**Kick-off: push-pull deburring spindle for a robot wrist**

Robot integrators who deburr castings and machined parts keep asking for a compliant electric spindle they can order from a catalogue. Edges vary by several millimetres, and a rigid spindle gouges or misses them. Ours must press on a top edge and pull on an underside edge without reprogramming. We expect to sell about 300 a year.

**Performance**
- Float 10 mm each way along the tool axis, returning by itself to within 0.5 mm of rest.
- Static force at the burr 3 to 13 N over the whole float, in any attitude.
- 420 W at 10,000 rpm: 0.4 N m continuous, 1.2 N m peak.
- 30 N of side load on a 16 mm burr, at any point of the float.
- Tool runout under 0.05 mm close to the collet.

**Interfaces**
- Our split clamping block: bore 46 mm H7, 25 mm long, with an 8 mm slit along one side.
- ER11 collets, which customers already own; the usual burr has a 6 mm shank and weighs 30 g.
- Three-phase 200 V from a sensorless inverter in the cell's cabinet, which has a thermal-trip input.
- Dry, filtered air at 3 to 4 bar on 6 mm tube.

**Limits**
- Nothing may stand outside the 46 mm cylinder.
- No longer than 375 mm with burr and connections, float fully out; cord and hoses excluded.
- Under 2.5 kg, since it comes off the robot's payload.

**Use**
- Two shifts a day among metal chips and dust, at up to 40 °C.
- It must survive a loss of cooling without burning out.
- We will offer several force grades in one outline. The grade must be visible from outside, and changing it must not disturb the spindle bearings.

This is a premium product. Accuracy and uptime come before cost, but at this volume special tooling has to earn its place.

**Design reasoning**

**What the edge asks of the spindle**

The hard requirement is a small, even axial force while a much larger side load acts. The burr may see 30 N sideways and only 3 N along the axis. Axial friction therefore decides the mechanism.

At the burr's 8 mm radius, a 30 N cut takes 30 × 0.008 = 0.24 N m, inside the 0.4 N m continuous rating. Rated power agrees: 0.4 N m × 1,047 rad/s = 419 W.

**What should float**

The whole motor could slide in a shell. Its bare stator, winding and magnet rotor alone weigh 278 g, or 2.7 N. With 1.4 N of shaft and tool, a 6.6 N rest force would drop to about 2.5 N in the worst attitude, under the 3 N asked. So only the collet shaft floats, inside a driven sleeve, and the motor stays still.

An air piston could set the force, but the shaft turns. A rubbing seal on its 19 mm land would run at π × 0.019 × 167 = 10 m/s. Two coil springs that turn with the shaft need no seal and no second air line.

**Sliding under side load**

With the float out, the burr's middle is 122 mm from the middle of the guide. In a plain guide 33 mm long, 30 N there gives end reactions of about 126 and 96 N. At a friction coefficient of 0.1 that is 22 N of drag, more than the whole force budget.

A preloaded size 10 ball spline, with a 21 × 33 mm nut, guides and drives the shaft by rolling. Its moment is 30 × 0.122 = 3.7 N m against a static rating of 15.7 N m. We estimate about 2 N of drag under load. Bending in the shaft's 9 mm core is 32 × 3.4 / (π × 0.009³), about 47 MPa.

**Two springs and a definite centre**

The springs must leave room for the tool's weight and the spline's drag. With 5.1 N at rest and 9.7 N after 10 mm, 1.4 N of weight and 2 N of drag would leave anything from 1.7 to 13.1 N at the burr. So the rate is low and the preload high.

Each spring is 0.8 mm wire, 16.5 mm across, with four active coils, 41.5 mm free and 17 mm fitted. The rate is 81,500 × 0.8⁴ / (8 × 15.7³ × 4), about 0.27 N/mm. That gives 6.6 N at rest and 9.3 N after 10 mm, where the wire carries 8 × 9.3 × 15.7 / (π × 0.8³), about 730 MPa.

On retraction, a shoulder of the shaft lifts the front spring's washer. On extension, a ring on the spline's end pulls the rear spring's cup. The idle spring stays on its seat, so the shaft has a definite rest position. The two seats beside the spline nut end the strokes with the spring still 7 mm long; six coils of wire close at 4.8 mm.

**Fitting it all inside 46 mm**

The diameters build outwards. The 21 mm spline nut sits in a sleeve with a 25 mm journal, leaving a 2 mm wall. Angular contact bearings of 25 × 37 × 7 mm fit over it, and the body keeps 4.5 mm round them. The key stands only 0.8 mm out of the nut, so its keyway passes under the front bearing with 0.8 mm of sleeve left at the thinnest.

The bearings are a matched pair, back to back, 35 mm apart. With the float out they carry about 126 N in front and 96 N behind. Hanging the tool on the motor's own shaft would save them, but at the same reach 30 N × 195 mm tilts a 10 mm shaft on bearings 75 mm apart by 5,850 × 75 / (3 × 206,000 × 491) = 0.0014 rad, or 0.28 mm at the burr. A jaw coupling passes on the torque and keeps the side load out of the motor.

Two equal spacers keep the preload. They are ground together until the pack measures 42 mm within 0.1, which keeps the coupling's end play.

A clamp ring, 6 mm long, screws into the body against the bearings' outer rings. If the nose cone clamped them, they would come loose at every change of grade. Clamp ring and nose cone share the body's M38 thread and stay 0.5 mm apart, so the ring adds nothing to the overhang. The nose cone seats on the colour ring, and that on the body.

**Where the block grips**

Behind the bearings lie 26 mm of plain body, enough for the 25 mm block, and there it stays clear of the bearing seats. The 6 mm side hole, which vents the holder and admits a 5 mm bar to hold the sleeve, is in that length. It must be turned to the block's slit.

**Torque from motor to burr**

The bought frameless motor, 34 × 48 mm, gives 0.4 N m with air and 1.2 N m peak. The coupling spider is rated 3 N m and the spline 3.9 N m. At peak the key carries about 110 N on 8 mm², or 14 MPa. No reducer is needed. Flats on the collet shaft take the spanner, so tightening a tool does not load the spline.

**Getting the heat out**

At 90% efficiency the motor still sheds 47 W. Its bare surface, π × 0.04 × 0.1215 = 0.015 m², loses about 8 W at 10 W/m²K and 50 K rise. The cell's air does the work.

Two 1.2 mm jets meter about 100 litres a minute at 4 bar. Air runs forward through grooves outside the stator, returns through the rotor gap and leaves at the rear. Some passes a 0.11 mm gap seal round the motor shaft and leaves by the side hole, which keeps dust out of the holder. A 130 °C thermistor in the rear end turns trips the inverter if the air fails.

**Cord and hoses**

A fixed 6 mm cord enters through a sealed gland. Its three phases and two thermistor cores end in keyed plugs, and its earth core on a screw. Cord and both air fittings leave at the rear. No wire enters the holder.

**Making 300 a year**

Round parts at this volume are turned from bar or tube, with milling for jaws, flats and ports. Threads are fine and short, with relief grooves. C45 serves the holder's housings, and 42CrMo4 the sleeve, the rings of the float and the rotor shaft. The collet shaft is 16MnCr5, case-hardened at its taper. Stainless 303 closes the motor and needs no coating.

The collet taper is ground last, turning in the holder's own bearings with the float locked. This removes the error of the spline nut's seat. The price is that slide and sleeve stay a matched pair.

Spline, bearings, motor kit, coupling hub and spider, collet, fittings and gland are bought.

**Assembly and changing the force grade**

1. Build the slide, with the spline's shaft pressed 22 mm into the collet shaft. Hold the spline nut down until the shaft ring is on, or the front spring pushes it partly off the spline.
2. Fit bearings, spacers and lock nut on the sleeve, then the slide and mouth ring from the front.
3. Put this cartridge into the body and screw in the clamp ring, with a tubular pin spanner that reaches over the sleeve; add colour ring, nose cone and adapter.
4. Screw in the finished motor, whose coupling jaws plug into the spider.

To change grade, unscrew nose cone and mouth ring and draw the slide out forwards. The bearings stay where they are: the lock nut keeps their preload, and the clamp ring holds their outer rings in the body. The rear spring comes off once the shaft ring is unscrewed, but the front one only after the spline nut has been slid off too. The ring's colour shows the grade; yellow is soft.

**Check against the brief**

- Float: met, 10 mm each way.
- Force: met statically, 5.2 to 10.7 N in any attitude. Under side load, spline drag of about 2 N would widen that to 3.2 to 12.7 N. The drag is only estimated and leaves 0.2 N to spare, which a spring 3% too weak uses up, so that is to be tested, and the springs must be sorted by force.
- Return within 0.5 mm: to be tested. The spring margin of 5.2 N exceeds the estimated drag.
- Power, speed and torque: met by the motor's rating; continuous running at 40 °C, with air at only 3 bar, is to be tested.
- Side load: met for strength, with 3.7 N m on a spline rated 15.7 N m, and 47 MPa in a hardened shaft that stands some 150 MPa of rotating bending even at a press fit. With the float out, the spline shaft's bending alone lets the burr give an estimated 0.1 mm at 30 N, still to be tested; the buyer has yet to say whether that will do, or a thicker shaft is needed.
- Runout: to be tested; the taper is ground to 0.03 mm, which leaves 0.02 mm for the collet's own error. If customers' collets need more, the taper must be ground closer.
- Block and 46 mm cylinder: met, with 26 mm of plain body for the 25 mm block, nothing wider than 46 mm, and the hole at the slit. The block ends within 1 mm of the rear bearing's seat, so a safe torque for its screws has to be found by test.
- ER11, electrical supply and air: met, by an ER11 taper, a three-phase 200 V winding, a thermistor for the trip input and a 6 mm air fitting.
- Length: met, 334.5 mm of the 375 mm with the float out.
- Mass: met, about 2.2 kg of the 2.5 kg, without the cord.
- Chips, dust and two-shift life: to be tested. The nose has only a stepped gap and a floating scraper, since a gripping seal would add drag. The life of spline and bearings at 30 N has still to be worked out.
- Loss of cooling: thermistor fitted; trip to be tested.
- Force grades: met for visibility, and for the bearings, which stay preloaded and clamped during a change. Missed for the choice of grades: only the soft one has springs so far, and the side-load test may still change them. The forces of the firmer grades have to be settled with the buyer, and their springs worked out for the same 17 mm of fitted length; the model doesn't have them yet.
- Cost: not costed. Ground spacers and the in-place taper add handwork, but no part we make needs a mould or die.

design.py (build123d, millimetres) builds the pieces and their assembly, and ends with product, the parts list, where each made piece names the folder of its shop programs. Its other words: bodies: what moves as one, the first standing still; joins: how the copies of a body hold; joints: a tree, each at 0 in the pose drawn; holds_by: the pair that keeps a setting, or hand, or load; flexible: thin and springy; stops: copies that meet at the end of a range; followers: pushed along until they touch; springs: their two ends; cables: drawn only; order: each copy with the way it comes from, and how far; show: about six seconds of the product at work; stands: false if it is held, hung or bolted down; mounted: what a wall, door or bench holds; yearly: how many are made in a year; spec: the ratings, loads, sizes and flows of such a product; drives: what moves each axis; tools: tool points with their payload. Part 1 of 2:

FILE: design.py
"""Push-pull deburring spindle for a robot's wrist: a 40 mm air-cooled motor on a 46 mm holder, whose ER11 shaft floats 10 mm each way."""

from collections import namedtuple
from math import cos, radians, sin, tan

from build123d import *


# A turned profile lists its corners from the lower end up: (diameter, z), with a third number for a chamfer, or a radius if it is negative.
Groove = namedtuple("Groove", "d z0 z1")
Thread = namedtuple("Thread", "male d pitch z0 z1")
Tapped = namedtuple("Tapped", "d pitch depth drilled")
Bearing = namedtuple("Bearing", "bore outside width inner_ring outer_ring ball")
Socket = namedtuple("Socket", "poles angle")
UP, DOWN, FLIP = (0, 0, 1), (0, 0, -1), Rot(180, 0, 0)

# ---- Envelope. The unit hangs tool down; names that end in _Z are heights above the floor.
HOLDER_D, HOLDER_L, NUT_FACE_L, BURR_OUT = 46, 116, 150.5, 37.5
MOTOR_D, MOTOR_L = 40, 121.5
STROKE = 10
REAR_FACE_Z = NUT_FACE_L + BURR_OUT
NOSE_Z = REAR_FACE_Z - HOLDER_L
BODY_CLOCK, MOTOR_CLOCK, SHAFT_CLOCK, NUT_CLOCK = -110, 27, -30, -83  # turn of side hole, motor flats, shaft flats and nut slots

# ---- Fits, on the diameter
SLIP, PILOT, RUNNING, GLUED, EASY = 0.02, 0.04, 0.04, 0.05, 0.1  # SLIP in ground or reamed holes, PILOT in turned ones
BEARING_PRESS = 0.006  # k5
SPLINE_PRESS, KEY_PRESS = 0.035, 0.02  # the spline's shaft is h7, and its socket is ground to H6
EDGE, LEAD_IN, THREAD_LEAD = 0.3, 0.5, 0.6  # chamfers
# The threads on housings and sleeve are short, as on tubes: tightened to 30 N m, they bear under 35 MPa of shear.
FINE, RELIEF_W = 0.75, 1.3  # pitch of all turned threads, and the width of their reliefs
RELIEF_UNDER, RELIEF_OVER = 1.1, 0.3
WHEEL_RELIEF_W, WHEEL_RELIEF = 1, 0.4
CORD, CORD_GAP, CORD_GROOVE_W = 1, 0.8, 1.4  # O-rings, squeezed by a fifth
CENTRE_D, CENTRE_L = 2, 1.73  # 60 degree centre holes
DRILL_POINT = 0.3  # height of a 118 degree point, in diameters

# ---- Screws to ISO 4026, 4762, 7045 and 10642, spring washer to DIN 137
M3, M3_PITCH, M3_CLEAR, M3_SINK_D = 3, 0.5, 3.4, 6.8
M4, M4_PITCH = 4, 0.7
M3_WASHER_D, M3_WASHER_BORE, M3_WASHER_T = 7, 3.2, 0.5
M3_FLAT_HEAD_D, M3_CAP_HEAD_D, M3_PAN_HEAD_D, M3_PAN_HEAD_L = 6.72, 5.5, 5.6, 2.4
STEM_SCREW_L, EARTH_SCREW_L = 8, 5

# ---- Bearings
MAIN = Bearing(25, 37, 7, 28.8, 33.5, 3.5)  # 71805, angular contact: a matched pair, back to back, with 25 N of preload ground into its faces
FRONT = Bearing(8, 19, 6, 11.5, 15.5, 3.2)  # 698, in the motor
REAR = Bearing(8, 16, 5, 10.6, 13.4, 2.4)  # 688, which leaves room for the stator's sockets beside it
MAIN_SPAN = 35
MAIN_UNDER = 0.25  # each bearing of a matched pair may be this much narrower (ISO 492)

# ---- Nose cone: its steps make a labyrinth with the mouth ring and the sleeve
CONE_L, CONE_TIP_D, CONE_ROOT_D, CONE_TIP_R = 17.5, 29.5, 38, 1
NOSE_L, NOSE_FLANGE_D, NOSE_FLANGE_L = 27.5, 40.2, 1.5
BODY_THREAD_D = 38  # M38 x 0.75 at both ends of the body
MOUTH_D, MOUTH_L, NECK_D, COLLAR_D, COLLAR_L = 24.5, 6, 27.5, 28.5, 2.5  # the steps that turn inside the nose
MAZE_GAP, MAZE_END_GAP = 0.7, 0.5
nose_shoulder = CONE_L + NOSE_FLANGE_L
NOSE_THREAD = Thread(True, BODY_THREAD_D, FINE, nose_shoulder + RELIEF_W, NOSE_L)
NOSE_RELIEF = Groove(BODY_THREAD_D - RELIEF_UNDER, nose_shoulder, NOSE_THREAD.z0)
NOSE_OUTSIDE = [
    (CONE_TIP_D, 0, -CONE_TIP_R), (CONE_ROOT_D, CONE_L), (NOSE_FLANGE_D, CONE_L), (NOSE_FLANGE_D, nose_shoulder),
    (BODY_THREAD_D, nose_shoulder), (BODY_THREAD_D, NOSE_L, THREAD_LEAD)]
NOSE_BORE = [(MOUTH_D + MAZE_GAP, 0, EDGE), (MOUTH_D + MAZE_GAP, MOUTH_L), (NECK_D + MAZE_GAP, MOUTH_L), (NECK_D + MAZE_GAP, NOSE_L, EDGE)]

# ---- Clamp ring: it holds the bearings' outer rings, also with the nose off, and its bore ends the labyrinth at the sleeve's collar
CLAMP_L, CLAMP_TIP_L, CLAMP_GAP, CLAMP_HOLE_R, CLAMP_HOLE_L = 6, 2, 0.5, 16.4, 2
clamp_step = CLAMP_L - COLLAR_L - MAZE_END_GAP
CLAMP_THREAD = Thread(True, BODY_THREAD_D, FINE, 0, CLAMP_L - CLAMP_TIP_L)
CLAMP_OUTSIDE = [
    (BODY_THREAD_D, 0, EDGE), (BODY_THREAD_D, CLAMP_THREAD.z1), (MAIN.outside - EASY, CLAMP_THREAD.z1 + LEAD_IN), (MAIN.outside - EASY, CLAMP_L, EDGE)]
CLAMP_BORE = [
    (NECK_D + MAZE_GAP, 0, EDGE), (NECK_D + MAZE_GAP, clamp_step), (COLLAR_D + MAZE_GAP, clamp_step),
    (COLLAR_D + MAZE_GAP, CLAMP_L - 1, EDGE), (MAIN.outer_ring, CLAMP_L - 1), (MAIN.outer_ring, CLAMP_L)]
CLAMP_Z = NOSE_Z + NOSE_L + CLAMP_GAP
FRONT_BEARING_Z = CLAMP_Z + CLAMP_L
REAR_BEARING_Z = FRONT_BEARING_Z + MAIN_SPAN

# ---- Colour ring: yellow stands for the soft springs. The nose's flange clamps it on the body, and an O-ring seals it.
RING_L, RING_TAPER_L, RING_TIP_D = 12.5, 6.5, 42
RING_SEAT_D, RING_SEAT_L, RING_O_RING_D, RING_CORD, RING_CORD_GAP = 42, 8, 39, 1.5, 1.2
ring_floor = RING_L - RING_SEAT_L - RING_CORD_GAP
RING_OUTSIDE = [(RING_TIP_D, 0), (HOLDER_D, RING_TAPER_L), (HOLDER_D, RING_L, 0.2)]
RING_BORE = [
    (NOSE_FLANGE_D + 0.2, 0), (NOSE_FLANGE_D + 0.2, NOSE_FLANGE_L), (BODY_THREAD_D + 0.4, NOSE_FLANGE_L), (BODY_THREAD_D + 0.4, ring_floor),
    (RING_SEAT_D, ring_floor), (RING_SEAT_D, RING_L, EDGE)]
RING_Z = NOSE_Z + CONE_L

# ---- Body: the mounting block's 46 H7 bore grips it behind the bearings
BAND_L = 14  # the adapter's share of the holder's length
SIDE_HOLE_D, SIDE_SINK_D, SIDE_HOLE_Z = 6, 7, REAR_FACE_Z - 27.5  # takes the tommy bar that holds the sleeve, and vents the holder
BODY_Z = RING_Z + RING_L - RING_SEAT_L
BODY_L = REAR_FACE_Z - BAND_L - BODY_Z
TUNNEL_D, NUT_ROOM_D, NUT_ROOM_L = 25, 34, 8
ADAPTER_PILOT_D, ADAPTER_PILOT_L, ADAPTER_SPIGOT_L = 39, 2.5, 8.5
body_shoulder = REAR_BEARING_Z + MAIN.width - BODY_Z
body_floor = BODY_L - ADAPTER_SPIGOT_L - 0.5
BODY_FRONT_THREAD = Thread(False, BODY_THREAD_D, FINE, 0, FRONT_BEARING_Z - CLAMP_TIP_L - BODY_Z)  # for clamp ring and nose
BODY_REAR_THREAD = Thread(False, BODY_THREAD_D, FINE, body_floor + RELIEF_W, BODY_L - ADAPTER_PILOT_L)
BODY_FRONT_RELIEF = Groove(BODY_THREAD_D + RELIEF_OVER, BODY_FRONT_THREAD.z1, BODY_FRONT_THREAD.z1 + RELIEF_W)
BODY_REAR_RELIEF = Groove(BODY_THREAD_D + RELIEF_OVER, body_floor, BODY_REAR_THREAD.z0)
BODY_OUTSIDE = [(RING_SEAT_D - EASY, 0, EDGE), (RING_SEAT_D - EASY, RING_SEAT_L), (HOLDER_D, RING_SEAT_L, LEAD_IN), (HOLDER_D, BODY_L, EDGE)]
BODY_BORE = [
    (BODY_THREAD_D, 0, EDGE), (BODY_THREAD_D, BODY_FRONT_RELIEF.z1), (MAIN.outside, BODY_FRONT_RELIEF.z1, EDGE), (MAIN.outside, body_shoulder),
    (NUT_ROOM_D, body_shoulder, EDGE), (NUT_ROOM_D, body_shoulder + NUT_ROOM_L), (TUNNEL_D, body_shoulder + NUT_ROOM_L, LEAD_IN), (TUNNEL_D, body_floor, LEAD_IN),
    (BODY_THREAD_D, body_floor), (BODY_THREAD_D, BODY_REAR_THREAD.z1 - LEAD_IN), (ADAPTER_PILOT_D, BODY_REAR_THREAD.z1), (ADAPTER_PILOT_D, BODY_L, EDGE)]

# ---- Motor adapter, and the nose of the motor that screws into it
ADAPTER_L = ADAPTER_SPIGOT_L + BAND_L
ADAPTER_Z = REAR_FACE_Z - ADAPTER_L
MOTOR_THREAD_D, MOTOR_THREAD_L, CAP_FLANGE_L, COUPLING_ROOM_D = 32, 6, 2.5, 23
adapter_seat = ADAPTER_L - CAP_FLANGE_L
adapter_floor = adapter_seat - MOTOR_THREAD_L - RELIEF_W
ADAPTER_THREAD = Thread(True, BODY_THREAD_D, FINE, 0, ADAPTER_SPIGOT_L - ADAPTER_PILOT_L - RELIEF_W + LEAD_IN)
ADAPTER_RELIEF = Groove(BODY_THREAD_D - RELIEF_UNDER, ADAPTER_THREAD.z1, ADAPTER_THREAD.z1 + RELIEF_W)
ADAPTER_MOTOR_THREAD = Thread(False, MOTOR_THREAD_D, FINE, adapter_floor + RELIEF_W, adapter_seat)
ADAPTER_MOTOR_RELIEF = Groove(MOTOR_THREAD_D + RELIEF_OVER, adapter_floor, ADAPTER_MOTOR_THREAD.z0)
ADAPTER_OUTSIDE = [
    (BODY_THREAD_D, 0, THREAD_LEAD), (BODY_THREAD_D, ADAPTER_RELIEF.z1), (ADAPTER_PILOT_D - PILOT, ADAPTER_RELIEF.z1 + LEAD_IN),
    (ADAPTER_PILOT_D - PILOT, ADAPTER_SPIGOT_L), (HOLDER_D, ADAPTER_SPIGOT_L, EDGE), (HOLDER_D, ADAPTER_L, LEAD_IN)]
ADAPTER_BORE = [
    (COUPLING_ROOM_D, 0, EDGE), (COUPLING_ROOM_D, adapter_floor, LEAD_IN), (MOTOR_THREAD_D, adapter_floor), (MOTOR_THREAD_D, adapter_seat, EDGE),
    (MOTOR_D, adapter_seat), (MOTOR_D, ADAPTER_L, EDGE)]

# ---- The float, from the nose up: mouth ring, washer, spring, seat, spline nut, seat, spring, cup, shaft ring
LAND_D, LAND_IN, LAND_GAP, STOP_D = 19, 12.5, 0.3, 14  # pulled right out, the land still fills the wiper
SPLINE_D, SPLINE_NUT_D, SPLINE_NUT_L, SPLINE_GAP = 10, 21, 33, 0.4  # the standard size 10
SPLINE_BALL_D, SPLINE_TRACK_R, SPLINE_ROW_L, SPLINE_ROWS = 2, 5.5, 20, [65, 115, 245, 295]
KEY_W, KEY_L, KEY_SUNK, KEY_OUT = 3, 13, 1.5, 0.8  # lower than DIN 6885, so that its keyway can pass under the front bearing
KEY_H, KEY_FLOOR = KEY_SUNK + KEY_OUT, SPLINE_NUT_D / 2 - KEY_SUNK
SPRING_WIRE, SPRING_D, SPRING_COILS, SPRING_L, SPRING_FREE_L = 0.8, 16.5, 4, 17, 41.5
SPRING_SEAT_D, SPRING_SEAT_L, WASHER_FLOOR, WASHER_PLAY, WASHER_EDGE = SPRING_D + 0.5, 1, 1, 0.2, 0.2
WASHER_L = WASHER_FLOOR + SPRING_SEAT_L
FRONT_CHAMBER_D, REAR_CHAMBER_D, MOUTH_PILOT_D, MOUTH_THREAD_D = 21, 19, 23, 24
STOP_L = WASHER_FLOOR + SPRING_L - STROKE  # after one stroke the shaft's boss meets the front seat, or the cup the rear one
FRONT_WASHER_Z = NOSE_Z + LAND_IN
FRONT_SPRING_Z = FRONT_WASHER_Z + WASHER_FLOOR
SPLINE_NUT_Z = FRONT_SPRING_Z + SPRING_L + WASHER_FLOOR
KEY_Z = SPLINE_NUT_Z + SPLINE_NUT_L / 2
REAR_SEAT_Z = SPLINE_NUT_Z + SPLINE_NUT_L
REAR_SPRING_Z = REAR_SEAT_Z + WASHER_FLOOR
CUP_Z = REAR_SPRING_Z + STROKE
STEM_END_Z = CUP_Z + WASHER_FLOOR
SPLINE_SUNK, STEM_TAP = 22, Tapped(M3, M3_PITCH, 7, 9)  # in the collet shaft; the tapped end comes from the spline's maker
SPLINE_Z = FRONT_WASHER_Z + STOP_L - SPLINE_SUNK
SPLINE_L = STEM_END_Z - SPLINE_Z  # it sets the float's end play, so the spline's maker faces it to length
# The mouth ring clamps seats and spline nut in the sleeve. With nose and ring unscrewed, the whole slide draws out to be greased or to change its springs.
MOUTH_RING_L = SPLINE_NUT_Z - WASHER_L - NOSE_Z
WIPER_D, WIPER_L, HOOK_HOLE_D, HOOK_HOLES, MOUTH_HOLE_L, MOUTH_HOLE_AT = 22, 1.2, 2.5, 4, 1, 4
WIPER_GROOVE = Groove(WIPER_D + WASHER_PLAY, 0.8, 0.8 + WIPER_L + EASY)  # the PTFE wiper floats in it, and doesn't grip the land
MOUTH_RELIEF = Groove(MOUTH_THREAD_D - RELIEF_UNDER, MOUTH_L, MOUTH_L + RELIEF_W)
MOUTH_THREAD = Thread(True, MOUTH_THREAD_D, FINE, MOUTH_RELIEF.z1, LAND_IN - LEAD_IN)
MOUTH_OUTSIDE = [
    (MOUTH_D, 0, EDGE), (MOUTH_D, MOUTH_L), (MOUTH_THREAD_D, MOUTH_L), (MOUTH_THREAD_D, MOUTH_THREAD.z1 - LEAD_IN),
    (MOUTH_PILOT_D - PILOT, MOUTH_THREAD.z1), (MOUTH_PILOT_D - PILOT, MOUTH_RING_L, WASHER_EDGE)]
MOUTH_BORE = [(LAND_D + LAND_GAP, 0, WASHER_EDGE), (LAND_D + LAND_GAP, LAND_IN), (FRONT_CHAMBER_D, LAND_IN), (FRONT_CHAMBER_D, MOUTH_RING_L, WASHER_EDGE)]
WASHER_OUTSIDE = [(FRONT_CHAMBER_D - WASHER_PLAY, z, WASHER_EDGE) for z in (0, WASHER_L)]
FRONT_SEAT_OUTSIDE = [(MOUTH_PILOT_D - EASY, z, WASHER_EDGE) for z in (0, WASHER_L)]
REAR_SEAT_OUTSIDE = [(SPLINE_NUT_D - EASY, z, WASHER_EDGE) for z in (0, WASHER_L)]
WASHER_BORE, SEAT_BORE = (
    [(d, 0, WASHER_EDGE), (d, WASHER_FLOOR), (SPRING_SEAT_D, WASHER_FLOOR), (SPRING_SEAT_D, WASHER_L, EDGE)] for d in (STOP_D + 0.5, SPLINE_D + 1))
SHAFT_RING_D, SHAFT_RING_L, CUP_D = 12, 2.5, 14.2
CUP_OUTSIDE = [
    (CUP_D, 0, EDGE), (CUP_D, STOP_L - WASHER_FLOOR), (REAR_CHAMBER_D - WASHER_PLAY, STOP_L - WASHER_FLOOR, WASHER_EDGE), (REAR_CHAMBER_D - WASHER_PLAY, STOP_L, WASHER_EDGE)]
CUP_BORE = [(SPLINE_D + SPLINE_GAP, 0, WASHER_EDGE), (SPLINE_D + SPLINE_GAP, WASHER_FLOOR), (SHAFT_RING_D + 0.6, WASHER_FLOOR), (SHAFT_RING_D + 0.6, STOP_L, EDGE)]
SHAFT_RING_OUTSIDE = [(SHAFT_RING_D, 0, WASHER_EDGE), (SHAFT_RING_D, SHAFT_RING_L, EDGE)]
SHAFT_RING_BORE = [(M3_CLEAR, 0), (M3_CLEAR, SHAFT_RING_L - (M3_SINK_D - M3_CLEAR) / 2), (M3_SINK_D, SHAFT_RING_L)]

# ---- ER11 collet (DIN 6499), its M13 x 0.75 mini nut, and the burr
ER_GAUGE_D, ER_D, ER_L, ER_HEAD_L, ER_TAPER, ER_NOSE = 11, 11.5, 18, 4.5, 8, 30
ER_FACE_D, ER_HEAD_D, ER_GROOVE_D, ER_GROOVE_W, ER_SLITS, ER_SLIT_W, ER_RECESS = 8.8, 11.1, 9.5, 2, 4, 0.4, 0.2
ER_GRIP = 0.04  # the nut draws the jaws this much closer than the shank
NUT_D, NUT_L, NUT_THREAD_D, NUT_SLOTS, NUT_SLOT_W, NUT_SLOT_L, NUT_SLOT_DEPTH = 16, 12, 13, 6, 2.6, 5.3, 1.6
SHANK_D, BURR_D, BURR_L, BURR_FLUTES, BURR_TWIST = 6, 16, 60, 20, 7  # twist in degrees a mm
BURR_ROWS = [(1, 0), (5, 1.8), (9, 3.6), (13, 5.5), (BURR_D, 7.3), (BURR_D, 9), (13.5, 11), (10.6, 13), (7.8, 14.5)]
NUT_Z = REAR_FACE_Z - NUT_FACE_L
COLLET_Z = NUT_Z + ER_RECESS
BURR_Z = NUT_Z - BURR_OUT
er_slope = 2 * tan(radians(ER_TAPER))

# ---- Collet shaft; the spline's shaft is pressed into its rear end
# Its taper is ground last, in the holder's own bearings with the float locked, and runs true within 0.03. Slide and sleeve then stay a pair.
SHAFT_Z = COLLET_Z + ER_HEAD_L + (ER_D - ER_GAUGE_D) / er_slope
SHAFT_L = FRONT_WASHER_Z + STOP_L - SHAFT_Z
LAND_OUT, LAND_CHAMFER, SPANNER_AF, SPANNER_L, ROOT_R = 15, 0.8, 14, 4.5, 0.5
SHANK_ROOM_D, SHANK_ROOM_L = 7.5, 22
land_start, land_end, spline_floor = NOSE_Z - LAND_OUT - SHAFT_Z, FRONT_WASHER_Z - SHAFT_Z, SPLINE_Z - SHAFT_Z
SHAFT_THREAD = Thread(True, NUT_THREAD_D, FINE, 0, 9.5)
SHAFT_NECK = Groove(11.8, land_start - 2, land_start)
SHAFT_OUTSIDE = [
    (NUT_THREAD_D, 0, LEAD_IN), (NUT_THREAD_D, land_start), (LAND_D - RUNNING, land_start, LAND_CHAMFER), (LAND_D - RUNNING, land_end, WASHER_EDGE),
    (STOP_D, land_end, -EDGE), (STOP_D, SHAFT_L, EDGE)]
SHAFT_BORE = [
    (ER_GAUGE_D, 0), (SHANK_ROOM_D, (ER_GAUGE_D - SHANK_ROOM_D) / er_slope), (SHANK_ROOM_D, SHANK_ROOM_L), (0, SHANK_ROOM_L + DRILL_POINT * SHANK_ROOM_D),
    (0, spline_floor), (SPLINE_D - SPLINE_PRESS, spline_floor, -ROOT_R), (SPLINE_D - SPLINE_PRESS, SHAFT_L, EDGE)]

# ---- Jaw coupling, size 20: hub and spider are bought, the driven jaws are cut on the sleeve, so the motor only plugs in
HUB_D, HUB_L, JAW_GAP, JAW_L, JAW_ROOT_D, JAW_ANGLE, SET_SCREW_L = 20, 8, 9, 8.3, 9, 48, 6
SPIDER_L = 8  # leaves end play, so that the motor seats on its flange and not on the coupling
STUB_D, STUB_FLAT, STUB_FLAT_L = 7, 3, 7  # the rotor's end; the flat's distance from the axis
JAW_Z = SIDE_HOLE_Z + 4
HUB_Z = JAW_Z + JAW_GAP + HUB_L  # its upper face

# ---- Drive sleeve with its spacers and lock nut
SLEEVE_Z = NOSE_Z + MOUTH_L + MAZE_END_GAP
SLEEVE_L = JAW_Z + JAW_L - SLEEVE_Z
TAIL_D, TAIL_BORE_D, TOMMY_D = 23, 13, 5
# The spacers are ground to suit their bearings, until the pack has its drawn length within 0.1: so the coupling keeps its end play.
SPACER_L = MAIN_SPAN - MAIN.width  # both spacers alike, so that the pair keeps the preload that it was matched to
LOCK_NUT_D, LOCK_NUT_L, HOOK_HOLE_L = 32, 7, 1.5
LOCK_NUT_Z = REAR_BEARING_Z + MAIN.width
sleeve_collar, sleeve_seat, jaw_root = FRONT_BEARING_Z - SLEEVE_Z, LOCK_NUT_Z - SLEEVE_Z, JAW_Z - SLEEVE_Z
nut_bore, nut_shoulder, cup_seat = SPLINE_NUT_Z + EDGE - SLEEVE_Z, REAR_SEAT_Z + WASHER_L - SLEEVE_Z, CUP_Z + STOP_L - SLEEVE_Z
KEYWAY_W, KEYWAY_R, KEYWAY_END = KEY_W + RUNNING + KEY_PRESS, KEY_FLOOR + KEY_H + EASY, KEY_Z + KEY_L / 2 + 2.5 - SLEEVE_Z
RUN_OUT_D, BALANCE_HOLE_D = 4, 6  # the keyway ends in the one; the other, opposite, makes up for both
SLEEVE_MOUTH_THREAD = Thread(False, MOUTH_THREAD_D, FINE, 0, 5)
SLEEVE_MOUTH_RELIEF = Groove(MOUTH_THREAD_D + RELIEF_OVER, SLEEVE_MOUTH_THREAD.z1, SLEEVE_MOUTH_THREAD.z1 + RELIEF_W)
NUT_BORE_RELIEF = Groove(SPLINE_NUT_D + WHEEL_RELIEF, nut_shoulder - WHEEL_RELIEF_W, nut_shoulder)
SLEEVE_RELIEF = Groove(MAIN.bore - RELIEF_UNDER, sleeve_seat - EDGE, sleeve_seat - EDGE + RELIEF_W)
SLEEVE_THREAD = Thread(True, MAIN.bore, FINE, SLEEVE_RELIEF.z1, sleeve_seat + LOCK_NUT_L + LEAD_IN)
JOURNAL_RELIEF = Groove(MAIN.bore - WHEEL_RELIEF, sleeve_collar, sleeve_collar + WHEEL_RELIEF_W)
SLEEVE_OUTSIDE = [
    (NECK_D, 0, EDGE), (NECK_D, sleeve_collar - COLLAR_L), (COLLAR_D, sleeve_collar - COLLAR_L, EDGE), (COLLAR_D, sleeve_collar, EDGE),
    (MAIN.bore + BEARING_PRESS, sleeve_collar), (MAIN.bore + BEARING_PRESS, SLEEVE_RELIEF.z0), (MAIN.bore, SLEEVE_RELIEF.z1),
    (MAIN.bore, SLEEVE_THREAD.z1, THREAD_LEAD), (TAIL_D, SLEEVE_THREAD.z1), (TAIL_D, jaw_root, EDGE), (HUB_D, jaw_root), (HUB_D, SLEEVE_L)]
SLEEVE_BORE = [
    (MOUTH_THREAD_D, 0, EDGE), (MOUTH_THREAD_D, SLEEVE_MOUTH_RELIEF.z1), (MOUTH_PILOT_D, SLEEVE_MOUTH_RELIEF.z1, EDGE), (MOUTH_PILOT_D, nut_bore),
    (SPLINE_NUT_D, nut_bore, LEAD_IN), (SPLINE_NUT_D, nut_shoulder), (REAR_CHAMBER_D, nut_shoulder, EDGE), (REAR_CHAMBER_D, cup_seat),
    (TAIL_BORE_D, cup_seat), (TAIL_BORE_D, SLEEVE_L)]
INNER_SPACER_OUTSIDE = [(COLLAR_D, 0, EDGE), (COLLAR_D, SPACER_L, EDGE)]
INNER_SPACER_BORE = [(MAIN.bore + EASY, 0, EDGE), (MAIN.bore + EASY, SPACER_L, EDGE)]
OUTER_SPACER_OUTSIDE = [(MAIN.outside - EASY, 0, EDGE), (MAIN.outside - EASY, SPACER_L, EDGE)]
OUTER_SPACER_BORE_D = 30
OUTER_SPACER_BORE = [(OUTER_SPACER_BORE_D, z, (MAIN.outer_ring - OUTER_SPACER_BORE_D) / 2) for z in (0, SPACER_L)]  # chamfered clear of the bearings' shields
LOCK_NUT_THREAD = Thread(False, MAIN.bore, FINE, 0, LOCK_NUT_L)
LOCK_NUT_OUTSIDE = [(COLLAR_D, 0), (LOCK_NUT_D, 0.6), (LOCK_NUT_D, LOCK_NUT_L, EDGE)]
LOCK_NUT_BORE = [(MAIN.bore, 0, EDGE), (MAIN.bore, LOCK_NUT_L, EDGE)]

# ---- Motor case; it stands on the holder's rear face
CASE_L, BAND_FLANGE_L, SEAM = 87, 1, 0.15
CASE_AF, CASE_FLAT_START, CASE_FLAT_L = 38, 47, 20
SIDE_SCREW_AT, SIDE_SCREW_ANGLES = 83, [90, 210, 330]
SIDE_SCREW_D, SIDE_SCREW_L, SIDE_SCREW_HEAD_D, SIDE_SCREW_CLEAR, SIDE_SCREW_SUNK = 2.5, 6, 4.7, 2.7, 0.15
SIDE_SCREW_THREAD = Thread(True, SIDE_SCREW_D, 0.45, -SIDE_SCREW_L, (SIDE_SCREW_D - SIDE_SCREW_HEAD_D) / 2)
LABEL_START, LABEL_H, LABEL_FROM, LABEL_ARC, LABEL_T = 19, 20, -123, 115, 0.1  # the warning label, without its print
STATOR_D, STATOR_BORE, STACK_START, STACK_L, SHIELD_SEAT_D, CASE_THREAD_D = 34, 19.5, 19, 48, 33, 36
stack_end = STACK_START + STACK_L
CASE_THREAD = Thread(False, CASE_THREAD_D, FINE, 0, 6)
CASE_RELIEF = Groove(CASE_THREAD_D + RELIEF_OVER, CASE_THREAD.z1, CASE_THREAD.z1 + RELIEF_W)
SCREW_RELIEF = Groove(SHIELD_SEAT_D + 1, SIDE_SCREW_AT - 1.6, SIDE_SCREW_AT + 1.6)  # the shield's O-ring passes the screw holes untouched
CASE_OUTSIDE = [(MOTOR_D, 0, SEAM), (MOTOR_D, CASE_L, SEAM)]
CASE_BORE = [
    (CASE_THREAD_D, 0, EDGE), (CASE_THREAD_D, CASE_RELIEF.z1), (STATOR_D, CASE_RELIEF.z1, LEAD_IN), (STATOR_D, stack_end),
    (SHIELD_SEAT_D, stack_end), (SHIELD_SEAT_D, CASE_L, EDGE)]

# ---- Frameless stator and magnet rotor, rotor shaft, air baffle
SLOTS, SLOT_ROOT_D, SLOT_TIP_D, SLOT_ANGLE, SLOT_MOUTH, AIR_GROOVE_W, AIR_GROOVE_DEPTH, END_TURN_L = 9, 27.5, 21, 22, 1, 3, 1.5, 6
MAGNET_D, CORE_D, BALANCE_RING_D, BALANCE_RING_L, ROTOR_COLLAR_D, ROTOR_COLLAR_L = 18.5, 10, 17, 4, 12, 2
ROTOR_SHOULDER_D = 10.5  # touches the front bearing's inner ring only
MOTOR_FRONT_BEARING_Z, MOTOR_REAR_BEARING_Z = REAR_FACE_Z + 2, REAR_FACE_Z + 77
ROTOR_Z = HUB_Z - HUB_L
ROTOR_L = MOTOR_REAR_BEARING_Z + REAR.width - ROTOR_Z
front_journal, rear_journal = MOTOR_FRONT_BEARING_Z - ROTOR_Z, MOTOR_REAR_BEARING_Z - ROTOR_Z
rotor_collar = REAR_FACE_Z + STACK_START - BALANCE_RING_L - ROTOR_Z
ROTOR_RELIEFS = [
    Groove(FRONT.bore - WHEEL_RELIEF, front_journal + FRONT.width - WHEEL_RELIEF_W, front_journal + FRONT.width),
    Groove(CORE_D - WHEEL_RELIEF, rotor_collar, rotor_collar + WHEEL_RELIEF_W),
    Groove(REAR.bore - WHEEL_RELIEF, rear_journal, rear_journal + WHEEL_RELIEF_W)]
ROTOR_OUTSIDE = [
    (STUB_D - SLIP, 0, LEAD_IN), (STUB_D - SLIP, front_journal - LEAD_IN), (FRONT.bore + BEARING_PRESS, front_journal), (FRONT.bore + BEARING_PRESS, ROTOR_RELIEFS[0].z1),
    (ROTOR_SHOULDER_D, ROTOR_RELIEFS[0].z1, EDGE), (ROTOR_SHOULDER_D, rotor_collar - ROTOR_COLLAR_L),
    (ROTOR_COLLAR_D, rotor_collar - ROTOR_COLLAR_L, EDGE), (ROTOR_COLLAR_D, rotor_collar, EDGE),
    (CORE_D - GLUED, rotor_collar), (CORE_D - GLUED, rear_journal, EDGE), (REAR.bore + BEARING_PRESS, rear_journal), (REAR.bore + BEARING_PRESS, ROTOR_L, LEAD_IN)]
ROTOR_CENTRES = [(CENTRE_D, 0), (0, CENTRE_L), (0, ROTOR_L - CENTRE_L), (CENTRE_D, ROTOR_L)]
BALANCE_RING_OUTSIDE = [(BALANCE_RING_D, 0, EDGE), (BALANCE_RING_D, BALANCE_RING_L, EDGE)]
BALANCE_RING_BORE = [(CORE_D, 0, EDGE), (CORE_D, BALANCE_RING_L, EDGE)]
WINDING_ROOM = 2  # from the end turns to the cap and to the shield
THERMISTOR_D, THERMISTOR_L, THERMISTOR_AT = 1.6, 4, ((SLOT_ROOT_D + SLOT_TIP_D) / 4, 145)  # half sunk in the rear end turns, where they are hottest
BAFFLE_D, BAFFLE_BORE_D, BAFFLE_LAP = 31, 28, 1.8  # it parts the air going down the stator's grooves from the air coming back
BAFFLE_L = END_TURN_L + WINDING_ROOM + BAFFLE_LAP - CORD_GAP  # an O-ring under the shield presses it on the stator
BAFFLE_OUTSIDE = [(BAFFLE_D, 0, EDGE), (BAFFLE_D, BAFFLE_L, EDGE)]
BAFFLE_BORE = [(BAFFLE_BORE_D, 0, EDGE), (BAFFLE_BORE_D, BAFFLE_L, EDGE)]

# ---- Front cap
CAP_Z = REAR_FACE_Z - CAP_FLANGE_L - MOTOR_THREAD_L
CAP_L = REAR_FACE_Z + STACK_START - END_TURN_L - WINDING_ROOM - CAP_Z
CAP_HOLLOW_L = 3
CAP_GAP_D = 7.2  # a gap seal: nothing rubs, and a quarter of the air passes it and leaves by the holder's side hole, which keeps dust out
FLUTE_D, FLUTES = 4, 2  # lead that air round the front bearing, so that its grease stays in
WAVE_D, WAVE_BORE, WAVE_T, WAVE_GAP, WAVE_PRESSED, WAVES = 18.6, 14.6, 0.25, 1.6, 0.3, 3
CAP_PIN_R, CAP_PIN_D, CAP_PIN_L = 13.5, 2, 3  # two holes for a face spanner
cap_face, cap_floor = REAR_FACE_Z - CAP_Z, MOTOR_FRONT_BEARING_Z - WAVE_GAP - CAP_Z
CAP_NOSE_THREAD = Thread(True, MOTOR_THREAD_D, FINE, 0, MOTOR_THREAD_L - RELIEF_W)
CAP_NOSE_RELIEF = Groove(MOTOR_THREAD_D - RELIEF_UNDER, CAP_NOSE_THREAD.z1, MOTOR_THREAD_L)
CAP_CASE_THREAD = Thread(True, CASE_THREAD_D, FINE, cap_face + RELIEF_W, cap_face + CASE_THREAD.z1 + LEAD_IN)
CAP_CASE_RELIEF = Groove(CASE_THREAD_D - RELIEF_UNDER, cap_face, CAP_CASE_THREAD.z0)
CAP_GROOVE = Groove(STATOR_D - 2 * CORD_GAP, CAP_L - 2.5, CAP_L - 2.5 + CORD_GROOVE_W)
CAP_OUTSIDE = [
    (MOTOR_THREAD_D, 0, THREAD_LEAD), (MOTOR_THREAD_D, MOTOR_THREAD_L), (MOTOR_D - PILOT, MOTOR_THREAD_L, EDGE), (MOTOR_D - PILOT, cap_face, SEAM),
    (CASE_THREAD_D, cap_face), (CASE_THREAD_D, CAP_CASE_THREAD.z1, THREAD_LEAD), (STATOR_D - PILOT, CAP_CASE_THREAD.z1), (STATOR_D - PILOT, CAP_L, EDGE)]
CAP_BORE = [
    (COUPLING_ROOM_D, 0, EDGE), (COUPLING_ROOM_D, CAP_HOLLOW_L), (CAP_GAP_D, CAP_HOLLOW_L, EDGE), (CAP_GAP_D, cap_floor, EDGE),
    (FRONT.outside, cap_floor), (FRONT.outside, CAP_L, LEAD_IN)]

# ---- Ports and screws of the rear face, as (radius, angle). Cooling air goes down the stator's outside, comes back through the rotor's gap, and leaves freely.
PORT_R = 12
INLET_AT, GLAND_AT, OUTLET_AT = (PORT_R, 45), (PORT_R, 150), (PORT_R, 250)
COVER_SCREWS_AT, COVER_SCREW_L = [(15, 110), (15, 290)], 30

# ---- End shield
SHIELD_Z = REAR_FACE_Z + stack_end + END_TURN_L + WINDING_ROOM
COVER_SEAM = 0.1  # the cover's floor, not its rim, seats on the shield
COVER_Z = REAR_FACE_Z + CASE_L + BAND_FLANGE_L + COVER_SEAM
COVER_SEAT_D, COVER_SEAT_L, SHIELD_NECK_L, SHIELD_RECESS_D, SHIELD_RECESS_L = 37, 8, 1.9, 13.5, 1
shield_flange, shield_neck = REAR_FACE_Z + CASE_L - SHIELD_Z, BAFFLE_LAP + SHIELD_NECK_L
SHIELD_L = shield_flange + BAND_FLANGE_L + COVER_SEAT_L
shield_seat = MOTOR_REAR_BEARING_Z + REAR.width - SHIELD_Z
SHIELD_GROOVE = Groove(COVER_SEAT_D - 2 * CORD_GAP, SHIELD_L - 6, SHIELD_L - 6 + CORD_GROOVE_W)
SHIELD_CASE_GROOVE = Groove(SHIELD_SEAT_D - 2 * CORD_GAP, shield_neck + 0.8, shield_neck + 0.8 + CORD_GROOVE_W)  # between the air and the side screws
SHIELD_OUTSIDE = [
    (BAFFLE_BORE_D - EASY, 0, EDGE), (BAFFLE_BORE_D - EASY, BAFFLE_LAP), (BAFFLE_D, BAFFLE_LAP, EDGE), (BAFFLE_D, shield_neck),
    (SHIELD_SEAT_D - PILOT, shield_neck, EDGE), (SHIELD_SEAT_D - PILOT, shield_flange), (MOTOR_D, shield_flange, SEAM), (MOTOR_D, shield_flange + BAND_FLANGE_L, SEAM),
    (COVER_SEAT_D - EASY, shield_flange + BAND_FLANGE_L), (COVER_SEAT_D - EASY, SHIELD_L, LEAD_IN)]
SHIELD_BORE = [
    (REAR.outside, 0, EDGE), (REAR.outside, shield_seat), (SHIELD_RECESS_D, shield_seat),
    (SHIELD_RECESS_D, shield_seat + SHIELD_RECESS_L), (0, shield_seat + SHIELD_RECESS_L), (0, SHIELD_L)]
AIR_IN_D, AIR_D, AIR_CROSS_AT = 3, 2.5, BAFFLE_LAP + SHIELD_NECK_L / 2
JET_D, JET_SPREAD = 1.2, 4  # two jets, either side of the inlet's angle, meter 100 litres a minute from 4 bar, and leave 0.7 bar in the motor
JET_ANGLES = [INLET_AT[1] + side * JET_SPREAD for side in (-1, 1)]
AIR_IN_L = SHIELD_L - AIR_CROSS_AT + JET_D / 2
AIR_RETURNS_AT = [(11.75, angle) for angle in (137, 153)]
PORT_O_RING_D, SCREW_O_RING_D = 5, 3.5  # round the air inlet, and round each cover screw
PORT_SEAT_D, SCREW_SEAT_D = PORT_O_RING_D + 2 * CORD + 0.2, SCREW_O_RING_D + 2 * CORD
SIDE_TAP, TOP_TAP = Tapped(SIDE_SCREW_D, SIDE_SCREW_THREAD.pitch, 3.6, 4.6), Tapped(M3, M3_PITCH, 5.8, 7.3)
# Two sockets are moulded on the potted stator. The shield's windows pass over them and clock the stator, and no lead is threaded
MOTOR_SOCKET, SENSOR_SOCKET = Socket(3, 247), Socket(2, 182)
SOCKET_R, SOCKET_W, SOCKET_PLAY, POLE_PITCH, PLUG_IN, PLUG_OUT = 11, 4, 0.3, 2.5, 4, 5
SOCKET_H = WINDING_ROOM + SHIELD_L
LUG_ANGLE, LUG_T, LUG_REACH, LUG_BARREL_Z = 213, 0.6, 8, 1.25
LEAD_D, SENSOR_LEAD_D, THERMISTOR_LEAD_D, LUG_BEND = 1.2, 0.9, 0.5, 5

# ---- Rear cover; its wiring room is a fan about the axis
COVER_L = MOTOR_L - CASE_L - BAND_FLANGE_L - COVER_SEAM
COVER_TOP, ROOM_FROM, ROOM_TO, ROOM_MARGIN = 6.5, GLAND_AT[1], 252, 5.5
cover_floor = COVER_SEAT_L - COVER_SEAM
COVER_OUTSIDE = [(MOTOR_D, 0, SEAM), (MOTOR_D, COVER_L, 0.8)]
COVER_BORE = [(COVER_SEAT_D, 0, LEAD_IN), (COVER_SEAT_D, cover_floor), (0, cover_floor), (0, COVER_L)]
PORT_TAP, GLAND_TAP = Tapped(5, 0.8, COVER_TOP, COVER_L), Tapped(10, 1, COVER_TOP, COVER_TOP)
MOTOR_END_Z = REAR_FACE_Z + MOTOR_L

# ---- Push-in air fittings, and the gland of the motor's fixed cord
FITTING_AF, FITTING_THREAD_L, FITTING_BORE, FITTING_TUBE_FLOOR = 10, 4, 2.5, 2
INLET_TUBE, INLET_HEX_L, INLET_L, INLET_RING_L = 6, 6.5, 11, 4
OUTLET_TUBE, OUTLET_NECK_L, OUTLET_HEX_L, OUTLET_L, OUTLET_RING_D, OUTLET_RING_L = 4, 2.5, 6, 11, 6.8, 3
GLAND_AF, GLAND_COLLAR_L, GLAND_HEX_L, GLAND_L, GLAND_TIP_D = 11, 2, 7.5, 10.5, 8.5
GLAND_THREAD_L, GLAND_NECK_D, GLAND_BORE, GLAND_SEAL_D, GLAND_SEAL_START, GLAND_SEAL_END = 6, 9.5, 6.5, 8, 3, 9
GLAND_SEAL_L = 7.2  # free; the nut squeezes it by a sixth, which closes it on the cord
GLAND_NUT_THREAD = Thread(False, GLAND_NECK_D, FINE, GLAND_COLLAR_L + EDGE, GLAND_HEX_L)
CABLE_D, CORE_R = 6, 1.6  # six cores on a circle, in a braid and a jacket


# ---------------------------------------------------------------- Sketches and cutters


def half_section(outside, bore=None):
    """Half of a turned piece's section, with its corners broken."""
    corners = outside + (bore or [(0, outside[0][1]), (0, outside[-1][1])])[::-1]
    with BuildSketch() as section:
        Polygon(*[(d / 2, z) for d, z, *_ in corners], align=None)
        for d, z, size in (corner for corner in corners if len(corner) == 3 and corner[2]):
            vertex = section.vertices().sort_by_distance((d / 2, z, 0))[0]
            if size > 0:
                chamfer(vertex, size)
            else:
                fillet(vertex, -size)
    return Plane.XZ * section.sketch


def band(d0, d1, z0, z1):
    """Half section of a plain ring between two diameters."""
    return half_section([(max(d0, d1), z0), (max(d0, d1), z1)], [(min(d0, d1), z0), (min(d0, d1), z1)])


def middle(groove):
    return (groove.z0 + groove.z1) / 2


def outer_groove(groove):
    return band(groove.d, 2 * HOLDER_D, groove.z0, groove.z1)


def round_groove(groove):
    with BuildSketch(Plane.XZ) as cut:
        with Locations((groove.d / 2, middle(groove))):
            SlotOverall(HOLDER_D, groove.z1 - groove.z0, align=(Align.MIN, Align.CENTER))
    return cut.sketch


def inner_groove(groove):
    return band(0, groove.d, groove.z0, groove.z1)


def sector(d0, d1, angle):
    """A piece of a ring, about +x."""
    with BuildSketch() as piece:
        Polygon((0, 0), polar(d1, -angle / 2), polar(d1, angle / 2), align=None)
        Circle(d1 / 2, mode=Mode.INTERSECT)
        if d0:
            Circle(d0 / 2, mode=Mode.SUBTRACT)
    return piece.sketch


def drilled_hole(d, depth, tapped=None):
    """A drilled hole below z = 0 with the drill's point, its thread plain at the major diameter."""
    thread = [(tapped.d, -tapped.depth), (tapped.d, 1)] if tapped else []
    with BuildPart() as hole:
        revolve(half_section([(d, -depth), (d, -tapped.depth if tapped else 1), *thread], [(0, -depth - DRILL_POINT * d), (0, 1)]), Axis.Z)
    return hole.part


def tapped_hole(tapped):
    return drilled_hole(tapped.d - tapped.pitch, tapped.drilled, tapped)


def polar(r, angle, z=None):
    return (r * cos(radians(angle)), r * sin(radians(angle))) + (() if z is None else (z,))


def radial(r, angle, z):
    """A place on a cylinder, its z pointing out."""
    return Rot(0, 0, angle) * Pos(r, 0, z) * Rot(0, 90, 0)


def socket_section(socket, play=0):
    with BuildSketch() as section:
        SlotCenterToCenter((socket.poles - 1) * POLE_PITCH, SOCKET_W + play, rotation=90)
    return section.sketch


def on_ring(r, angle, z=0):
    """A place about the axis, its x pointing out."""
    return Rot(0, 0, angle) * Pos(r, 0, z)


def poles(socket, z=0):
    """The points over a socket's poles, in the motor's own frame."""
    return [(on_ring(SOCKET_R, socket.angle, z) * Pos(0, (k - (socket.poles - 1) / 2) * POLE_PITCH)).position for k in range(socket.poles)]


def plain_ring(outside, bore):
    with BuildPart() as ring:
        revolve(half_section(outside, bore), Axis.Z)
    return ring.part


# ---------------------------------------------------------------- Holder


def make_body():
    with BuildPart() as body:
        revolve(half_section(BODY_OUTSIDE, BODY_BORE), Axis.Z)
        for relief in (BODY_FRONT_RELIEF, BODY_REAR_RELIEF):
            revolve(inner_groove(relief), Axis.Z, mode=Mode.SUBTRACT)
        with Locations(radial(HOLDER_D / 2, 0, SIDE_HOLE_Z - BODY_Z)):
            CounterSinkHole(SIDE_HOLE_D / 2, SIDE_SINK_D / 2, HOLDER_D / 2, counter_sink_angle=90)
    return body.part


def make_motor_adapter():
    with BuildPart() as adapter:
        revolve(half_section(ADAPTER_OUTSIDE, ADAPTER_BORE), Axis.Z)
        revolve(outer_groove(ADAPTER_RELIEF), Axis.Z, mode=Mode.SUBTRACT)
        revolve(inner_groove(ADAPTER_MOTOR_RELIEF), Axis.Z, mode=Mode.SUBTRACT)
    return adapter.part


def make_colour_ring():
    return plain_ring(RING_OUTSIDE, RING_BORE)


def make_nose_cone():
    with BuildPart() as nose:
        revolve(half_section(NOSE_OUTSIDE, NOSE_BORE), Axis.Z)
        revolve(outer_groove(NOSE_RELIEF), Axis.Z, mode=Mode.SUBTRACT)
    return nose.part


def make_clamp_ring():
    with BuildPart() as ring:
        revolve(half_section(CLAMP_OUTSIDE, CLAMP_BORE), Axis.Z)
        with Locations(*[on_ring(CLAMP_HOLE_R, k * 360 / HOOK_HOLES) * FLIP for k in range(HOOK_HOLES)]):  # for a tubular pin spanner
            add(drilled_hole(HOOK_HOLE_D, CLAMP_HOLE_L), mode=Mode.SUBTRACT)
    return ring.part


def make_drive_sleeve():
    with BuildPart() as sleeve:
        revolve(half_section(SLEEVE_OUTSIDE, SLEEVE_BORE), Axis.Z)
        for relief in (JOURNAL_RELIEF, SLEEVE_RELIEF):
            revolve(outer_groove(relief), Axis.Z, mode=Mode.SUBTRACT)
        for relief in (SLEEVE_MOUTH_RELIEF, NUT_BORE_RELIEF):
            revolve(inner_groove(relief), Axis.Z, mode=Mode.SUBTRACT)
        with BuildSketch(Plane.XY.offset(jaw_root)):
            with PolarLocations(0, 2):
                add(sector(0, 2 * TAIL_D, 180 - JAW_ANGLE))
        extrude(amount=JAW_L, mode=Mode.SUBTRACT)
        chamfer(sleeve.edges().group_by(Axis.Z)[-1].filter_by(GeomType.LINE), LEAD_IN)
        with BuildSketch():
            Rectangle(KEYWAY_R, KEYWAY_W, align=(Align.MIN, Align.CENTER))
        extrude(amount=KEYWAY_END, mode=Mode.SUBTRACT)
        for angle, d in ((0, RUN_OUT_D), (180, BALANCE_HOLE_D)):
            with Locations(radial(MAIN.bore / 2, angle, KEYWAY_END)):
                Hole(d / 2, MAIN.bore / 4)
        with Locations(radial(0, 0, SIDE_HOLE_Z - SLEEVE_Z)):
            Hole(TOMMY_D / 2, TAIL_D)
    return sleeve.part


def make_inner_spacer():
    return plain_ring(INNER_SPACER_OUTSIDE, INNER_SPACER_BORE)


def make_outer_spacer():
    return plain_ring(OUTER_SPACER_OUTSIDE, OUTER_SPACER_BORE)


def make_lock_nut():
    with BuildPart() as nut:
        revolve(half_section(LOCK_NUT_OUTSIDE, LOCK_NUT_BORE), Axis.Z)
        with Locations(*[radial(LOCK_NUT_D / 2, k * 360 / HOOK_HOLES, LOCK_NUT_L / 2) for k in range(HOOK_HOLES)]):  # for a pin spanner
            add(drilled_hole(HOOK_HOLE_D, HOOK_HOLE_L), mode=Mode.SUBTRACT)
    return nut.part


def make_mouth_ring():
    with BuildPart() as ring:
        revolve(half_section(MOUTH_OUTSIDE, MOUTH_BORE), Axis.Z)
        revolve(outer_groove(MOUTH_RELIEF), Axis.Z, mode=Mode.SUBTRACT)
        revolve(inner_groove(WIPER_GROOVE), Axis.Z, mode=Mode.SUBTRACT)
        with Locations(*[radial(MOUTH_D / 2, k * 360 / HOOK_HOLES, MOUTH_HOLE_AT) for k in range(HOOK_HOLES)]):  # for a pin spanner
            add(drilled_hole(HOOK_HOLE_D, MOUTH_HOLE_L), mode=Mode.SUBTRACT)
    return ring.part


def make_spring_washer():
    return plain_ring(WASHER_OUTSIDE, WASHER_BORE)


def make_float_spring():
    with BuildPart() as spring:
        revolve(band(SPRING_D - 2 * SPRING_WIRE, SPRING_D, 0, SPRING_L), Axis.Z)
    return spring.part


def make_front_seat():
    return plain_ring(FRONT_SEAT_OUTSIDE, SEAT_BORE)


def make_rear_seat():
    return plain_ring(REAR_SEAT_OUTSIDE, SEAT_BORE)


def make_spring_cup():
    """The rear spring's washer. It reaches down inside the spring, where the shaft ring pulls on its floor."""
    return plain_ring(CUP_OUTSIDE, CUP_BORE)


def make_key():
    with BuildPart() as key:
        with BuildSketch():
            SlotOverall(KEY_L, KEY_W + KEY_PRESS)
        extrude(amount=KEY_H)
    return key.part


def make_shaft_ring():
    return plain_ring(SHAFT_RING_OUTSIDE, SHAFT_RING_BORE)


def make_collet_shaft():
    with BuildPart() as shaft:
        revolve(half_section(SHAFT_OUTSIDE, SHAFT_BORE), Axis.Z)
        revolve(round_groove(SHAFT_NECK), Axis.Z, mode=Mode.SUBTRACT)
        with BuildSketch(Plane.XZ):
            with Locations(*[(side * (SPANNER_AF + LAND_D) / 2, land_start) for side in (1, -1)]):
                RectangleRounded(LAND_D, 2 * SPANNER_L, ROOT_R)
        extrude(amount=LAND_D, both=True, mode=Mode.SUBTRACT)
    return shaft.part


# ---------------------------------------------------------------- Motor


def make_motor_case():
    with BuildPart() as case:
        revolve(half_section(CASE_OUTSIDE, CASE_BORE), Axis.Z)
        for relief in (CASE_RELIEF, SCREW_RELIEF):
            revolve(inner_groove(relief), Axis.Z, mode=Mode.SUBTRACT)
        chamfer(case.edges().filter_by(GeomType.CIRCLE).sort_by_distance((0, 0, SCREW_RELIEF.z0))[0], EDGE)
        with Locations((0, 0, CASE_FLAT_START)), PolarLocations(CASE_AF / 2, 4):
            Box(MOTOR_D, MOTOR_D / 2, CASE_FLAT_L, align=(Align.MIN, Align.CENTER, Align.MIN), mode=Mode.SUBTRACT)
        with Locations(*[radial(MOTOR_D / 2, angle, SIDE_SCREW_AT) for angle in SIDE_SCREW_ANGLES]):
            CounterSinkHole(SIDE_SCREW_CLEAR / 2, SIDE_SCREW_HEAD_D / 2 + SIDE_SCREW_SUNK, MOTOR_D / 4, counter_sink_angle=90)
    return case.part

def make_front_cap():
    with BuildPart() as cap:
        revolve(half_section(CAP_OUTSIDE, CAP_BORE), Axis.Z)
        for groove in (CAP_NOSE_RELIEF, CAP_CASE_RELIEF, CAP_GROOVE):
            revolve(outer_groove(groove), Axis.Z, mode=Mode.SUBTRACT)
        with Locations(*[Pos(side * CAP_PIN_R, 0, 0) * FLIP for side in (1, -1)]):
            add(drilled_hole(CAP_PIN_D, CAP_PIN_L), mode=Mode.SUBTRACT)
        with BuildSketch(Plane.XY.offset(cap_floor)):
            with PolarLocations(FRONT.outside / 2, FLUTES):
                Circle(FLUTE_D / 2)
        extrude(amount=CAP_L, mode=Mode.SUBTRACT)
    return cap.part


def make_end_shield():
    with BuildPart() as shield:
        revolve(half_section(SHIELD_OUTSIDE, SHIELD_BORE), Axis.Z)
        for groove in (SHIELD_GROOVE, SHIELD_CASE_GROOVE):
            revolve(outer_groove(groove), Axis.Z, mode=Mode.SUBTRACT)
        with Locations(polar(*INLET_AT, SHIELD_L)):  # air in: down, then out past the baffle
            add(drilled_hole(AIR_IN_D, AIR_IN_L), mode=Mode.SUBTRACT)
            Hole(PORT_SEAT_D / 2, CORD_GAP)
        with Locations(*[radial(BAFFLE_D / 2, angle, AIR_CROSS_AT) for angle in JET_ANGLES]):
            add(drilled_hole(JET_D, BAFFLE_D / 2 - PORT_R), mode=Mode.SUBTRACT)
        with Locations(*[polar(*at, SHIELD_L) for at in AIR_RETURNS_AT]):
            Hole(AIR_D / 2, SHIELD_L + 1)
        for socket in (MOTOR_SOCKET, SENSOR_SOCKET):
            extrude(on_ring(SOCKET_R, socket.angle) * socket_section(socket, SOCKET_PLAY), amount=SHIELD_L, mode=Mode.SUBTRACT)
        with Locations((0, 0, SHIELD_L), *[polar(*at, SHIELD_L) for at in COVER_SCREWS_AT]):  # the middle one is the earth screw's
            add(tapped_hole(TOP_TAP), mode=Mode.SUBTRACT)
        with Locations(*[radial(SHIELD_SEAT_D / 2, angle, REAR_FACE_Z + SIDE_SCREW_AT - SHIELD_Z) for angle in SIDE_SCREW_ANGLES]):
            add(tapped_hole(SIDE_TAP), mode=Mode.SUBTRACT)
    return shield.part


def make_rear_cover():
    with BuildPart() as cover:
        revolve(half_section(COVER_OUTSIDE, COVER_BORE), Axis.Z)
        with BuildSketch(Plane.XY.offset(cover_floor)):
            add(sector(0, 2 * PORT_R, ROOM_TO - ROOM_FROM), rotation=(ROOM_FROM + ROOM_TO) / 2)
            offset(amount=ROOM_MARGIN)
        extrude(amount=COVER_L - COVER_TOP - cover_floor, mode=Mode.SUBTRACT)
        with Locations(polar(*INLET_AT, COVER_L)):
            add(tapped_hole(PORT_TAP), mode=Mode.SUBTRACT)
        for at, tapped in ((OUTLET_AT, PORT_TAP), (GLAND_AT, GLAND_TAP)):
            with Locations(polar(*at, COVER_L)):
                Hole(tapped.d / 2, COVER_TOP + 1)
        with Locations(*[polar(*at, COVER_L) for at in COVER_SCREWS_AT]):
            Hole(M3_CLEAR / 2, COVER_L)
        with Locations(*[polar(*at, cover_floor) for at in COVER_SCREWS_AT]):
            Hole(SCREW_SEAT_D / 2, CORD_GAP)
    return cover.part


def make_rotor_shaft():
    with BuildPart() as shaft:
        revolve(half_section(ROTOR_OUTSIDE, ROTOR_CENTRES), Axis.Z)
        for relief in ROTOR_RELIEFS:
            revolve(outer_groove(relief), Axis.Z, mode=Mode.SUBTRACT)
        with Locations((STUB_FLAT, 0, 0)):
            Box(STUB_D, STUB_D, STUB_FLAT_L, align=(Align.MIN, Align.CENTER, Align.MIN), mode=Mode.SUBTRACT)
    return shaft.part


def make_balance_ring():
    return plain_ring(BALANCE_RING_OUTSIDE, BALANCE_RING_BORE)


def make_air_baffle():
    return plain_ring(BAFFLE_OUTSIDE, BAFFLE_BORE)


# ---------------------------------------------------------------- Bought parts


def make_stator():
    with BuildPart() as stator:
        with BuildSketch():
            Circle((STATOR_D - GLUED) / 2)
            Circle(STATOR_BORE / 2, mode=Mode.SUBTRACT)
            with PolarLocations(0, SLOTS):
                add(sector(SLOT_TIP_D, SLOT_ROOT_D, SLOT_ANGLE), mode=Mode.SUBTRACT)
            with PolarLocations(SLOT_TIP_D / 2, SLOTS):
                Rectangle(SLOT_TIP_D - STATOR_BORE + 1, SLOT_MOUTH, mode=Mode.SUBTRACT)
            with PolarLocations(STATOR_D / 2, SLOTS, start_angle=180 / SLOTS):
                Rectangle(2 * AIR_GROOVE_DEPTH, AIR_GROOVE_W, mode=Mode.SUBTRACT)
        extrude(amount=STACK_L)
    return stator.part


def make_winding():
    liner, turn_r = 0.2, -0.5
    with BuildPart() as winding:
        with BuildSketch():
            with PolarLocations(0, SLOTS):
                add(sector(SLOT_TIP_D + liner, SLOT_ROOT_D - liner, SLOT_ANGLE - 1))
        extrude(amount=STACK_L)
        revolve(half_section([(SLOT_ROOT_D, -END_TURN_L, turn_r), (SLOT_ROOT_D, 0)], [(SLOT_TIP_D, -END_TURN_L, turn_r), (SLOT_TIP_D, 0)]), Axis.Z)
        top = STACK_L + END_TURN_L
        revolve(half_section([(SLOT_ROOT_D, STACK_L), (SLOT_ROOT_D, top, turn_r)], [(SLOT_TIP_D, STACK_L), (SLOT_TIP_D, top, turn_r)]), Axis.Z)
        add(on_ring(*THERMISTOR_AT, top) * make_thermistor(), mode=Mode.SUBTRACT)
    return winding.part


def make_thermistor():
    with BuildPart() as bead:
        Cylinder(THERMISTOR_D / 2, THERMISTOR_L, rotation=(90, 0, 0))
    return bead.part


def make_magnet_rotor():
    return plain_ring([(MAGNET_D, 0, EDGE), (MAGNET_D, STACK_L, EDGE)], [(CORE_D, 0, EDGE), (CORE_D, STACK_L, EDGE)])


def ball_track(size, play=0):
    with BuildSketch(Plane.XZ) as track:
        with Locations(((size.bore + size.outside) / 4, size.width / 2)):
            Circle(size.ball / 2 + play)
    return track.sketch


def make_inner_ring(size):
    with BuildPart() as ring:
        revolve(half_section([(size.inner_ring, 0), (size.inner_ring, size.width)], [(size.bore, 0, EDGE), (size.bore, size.width, EDGE)]), Axis.Z)
        revolve(ball_track(size, SLIP), Axis.Z, mode=Mode.SUBTRACT)
    return ring.part
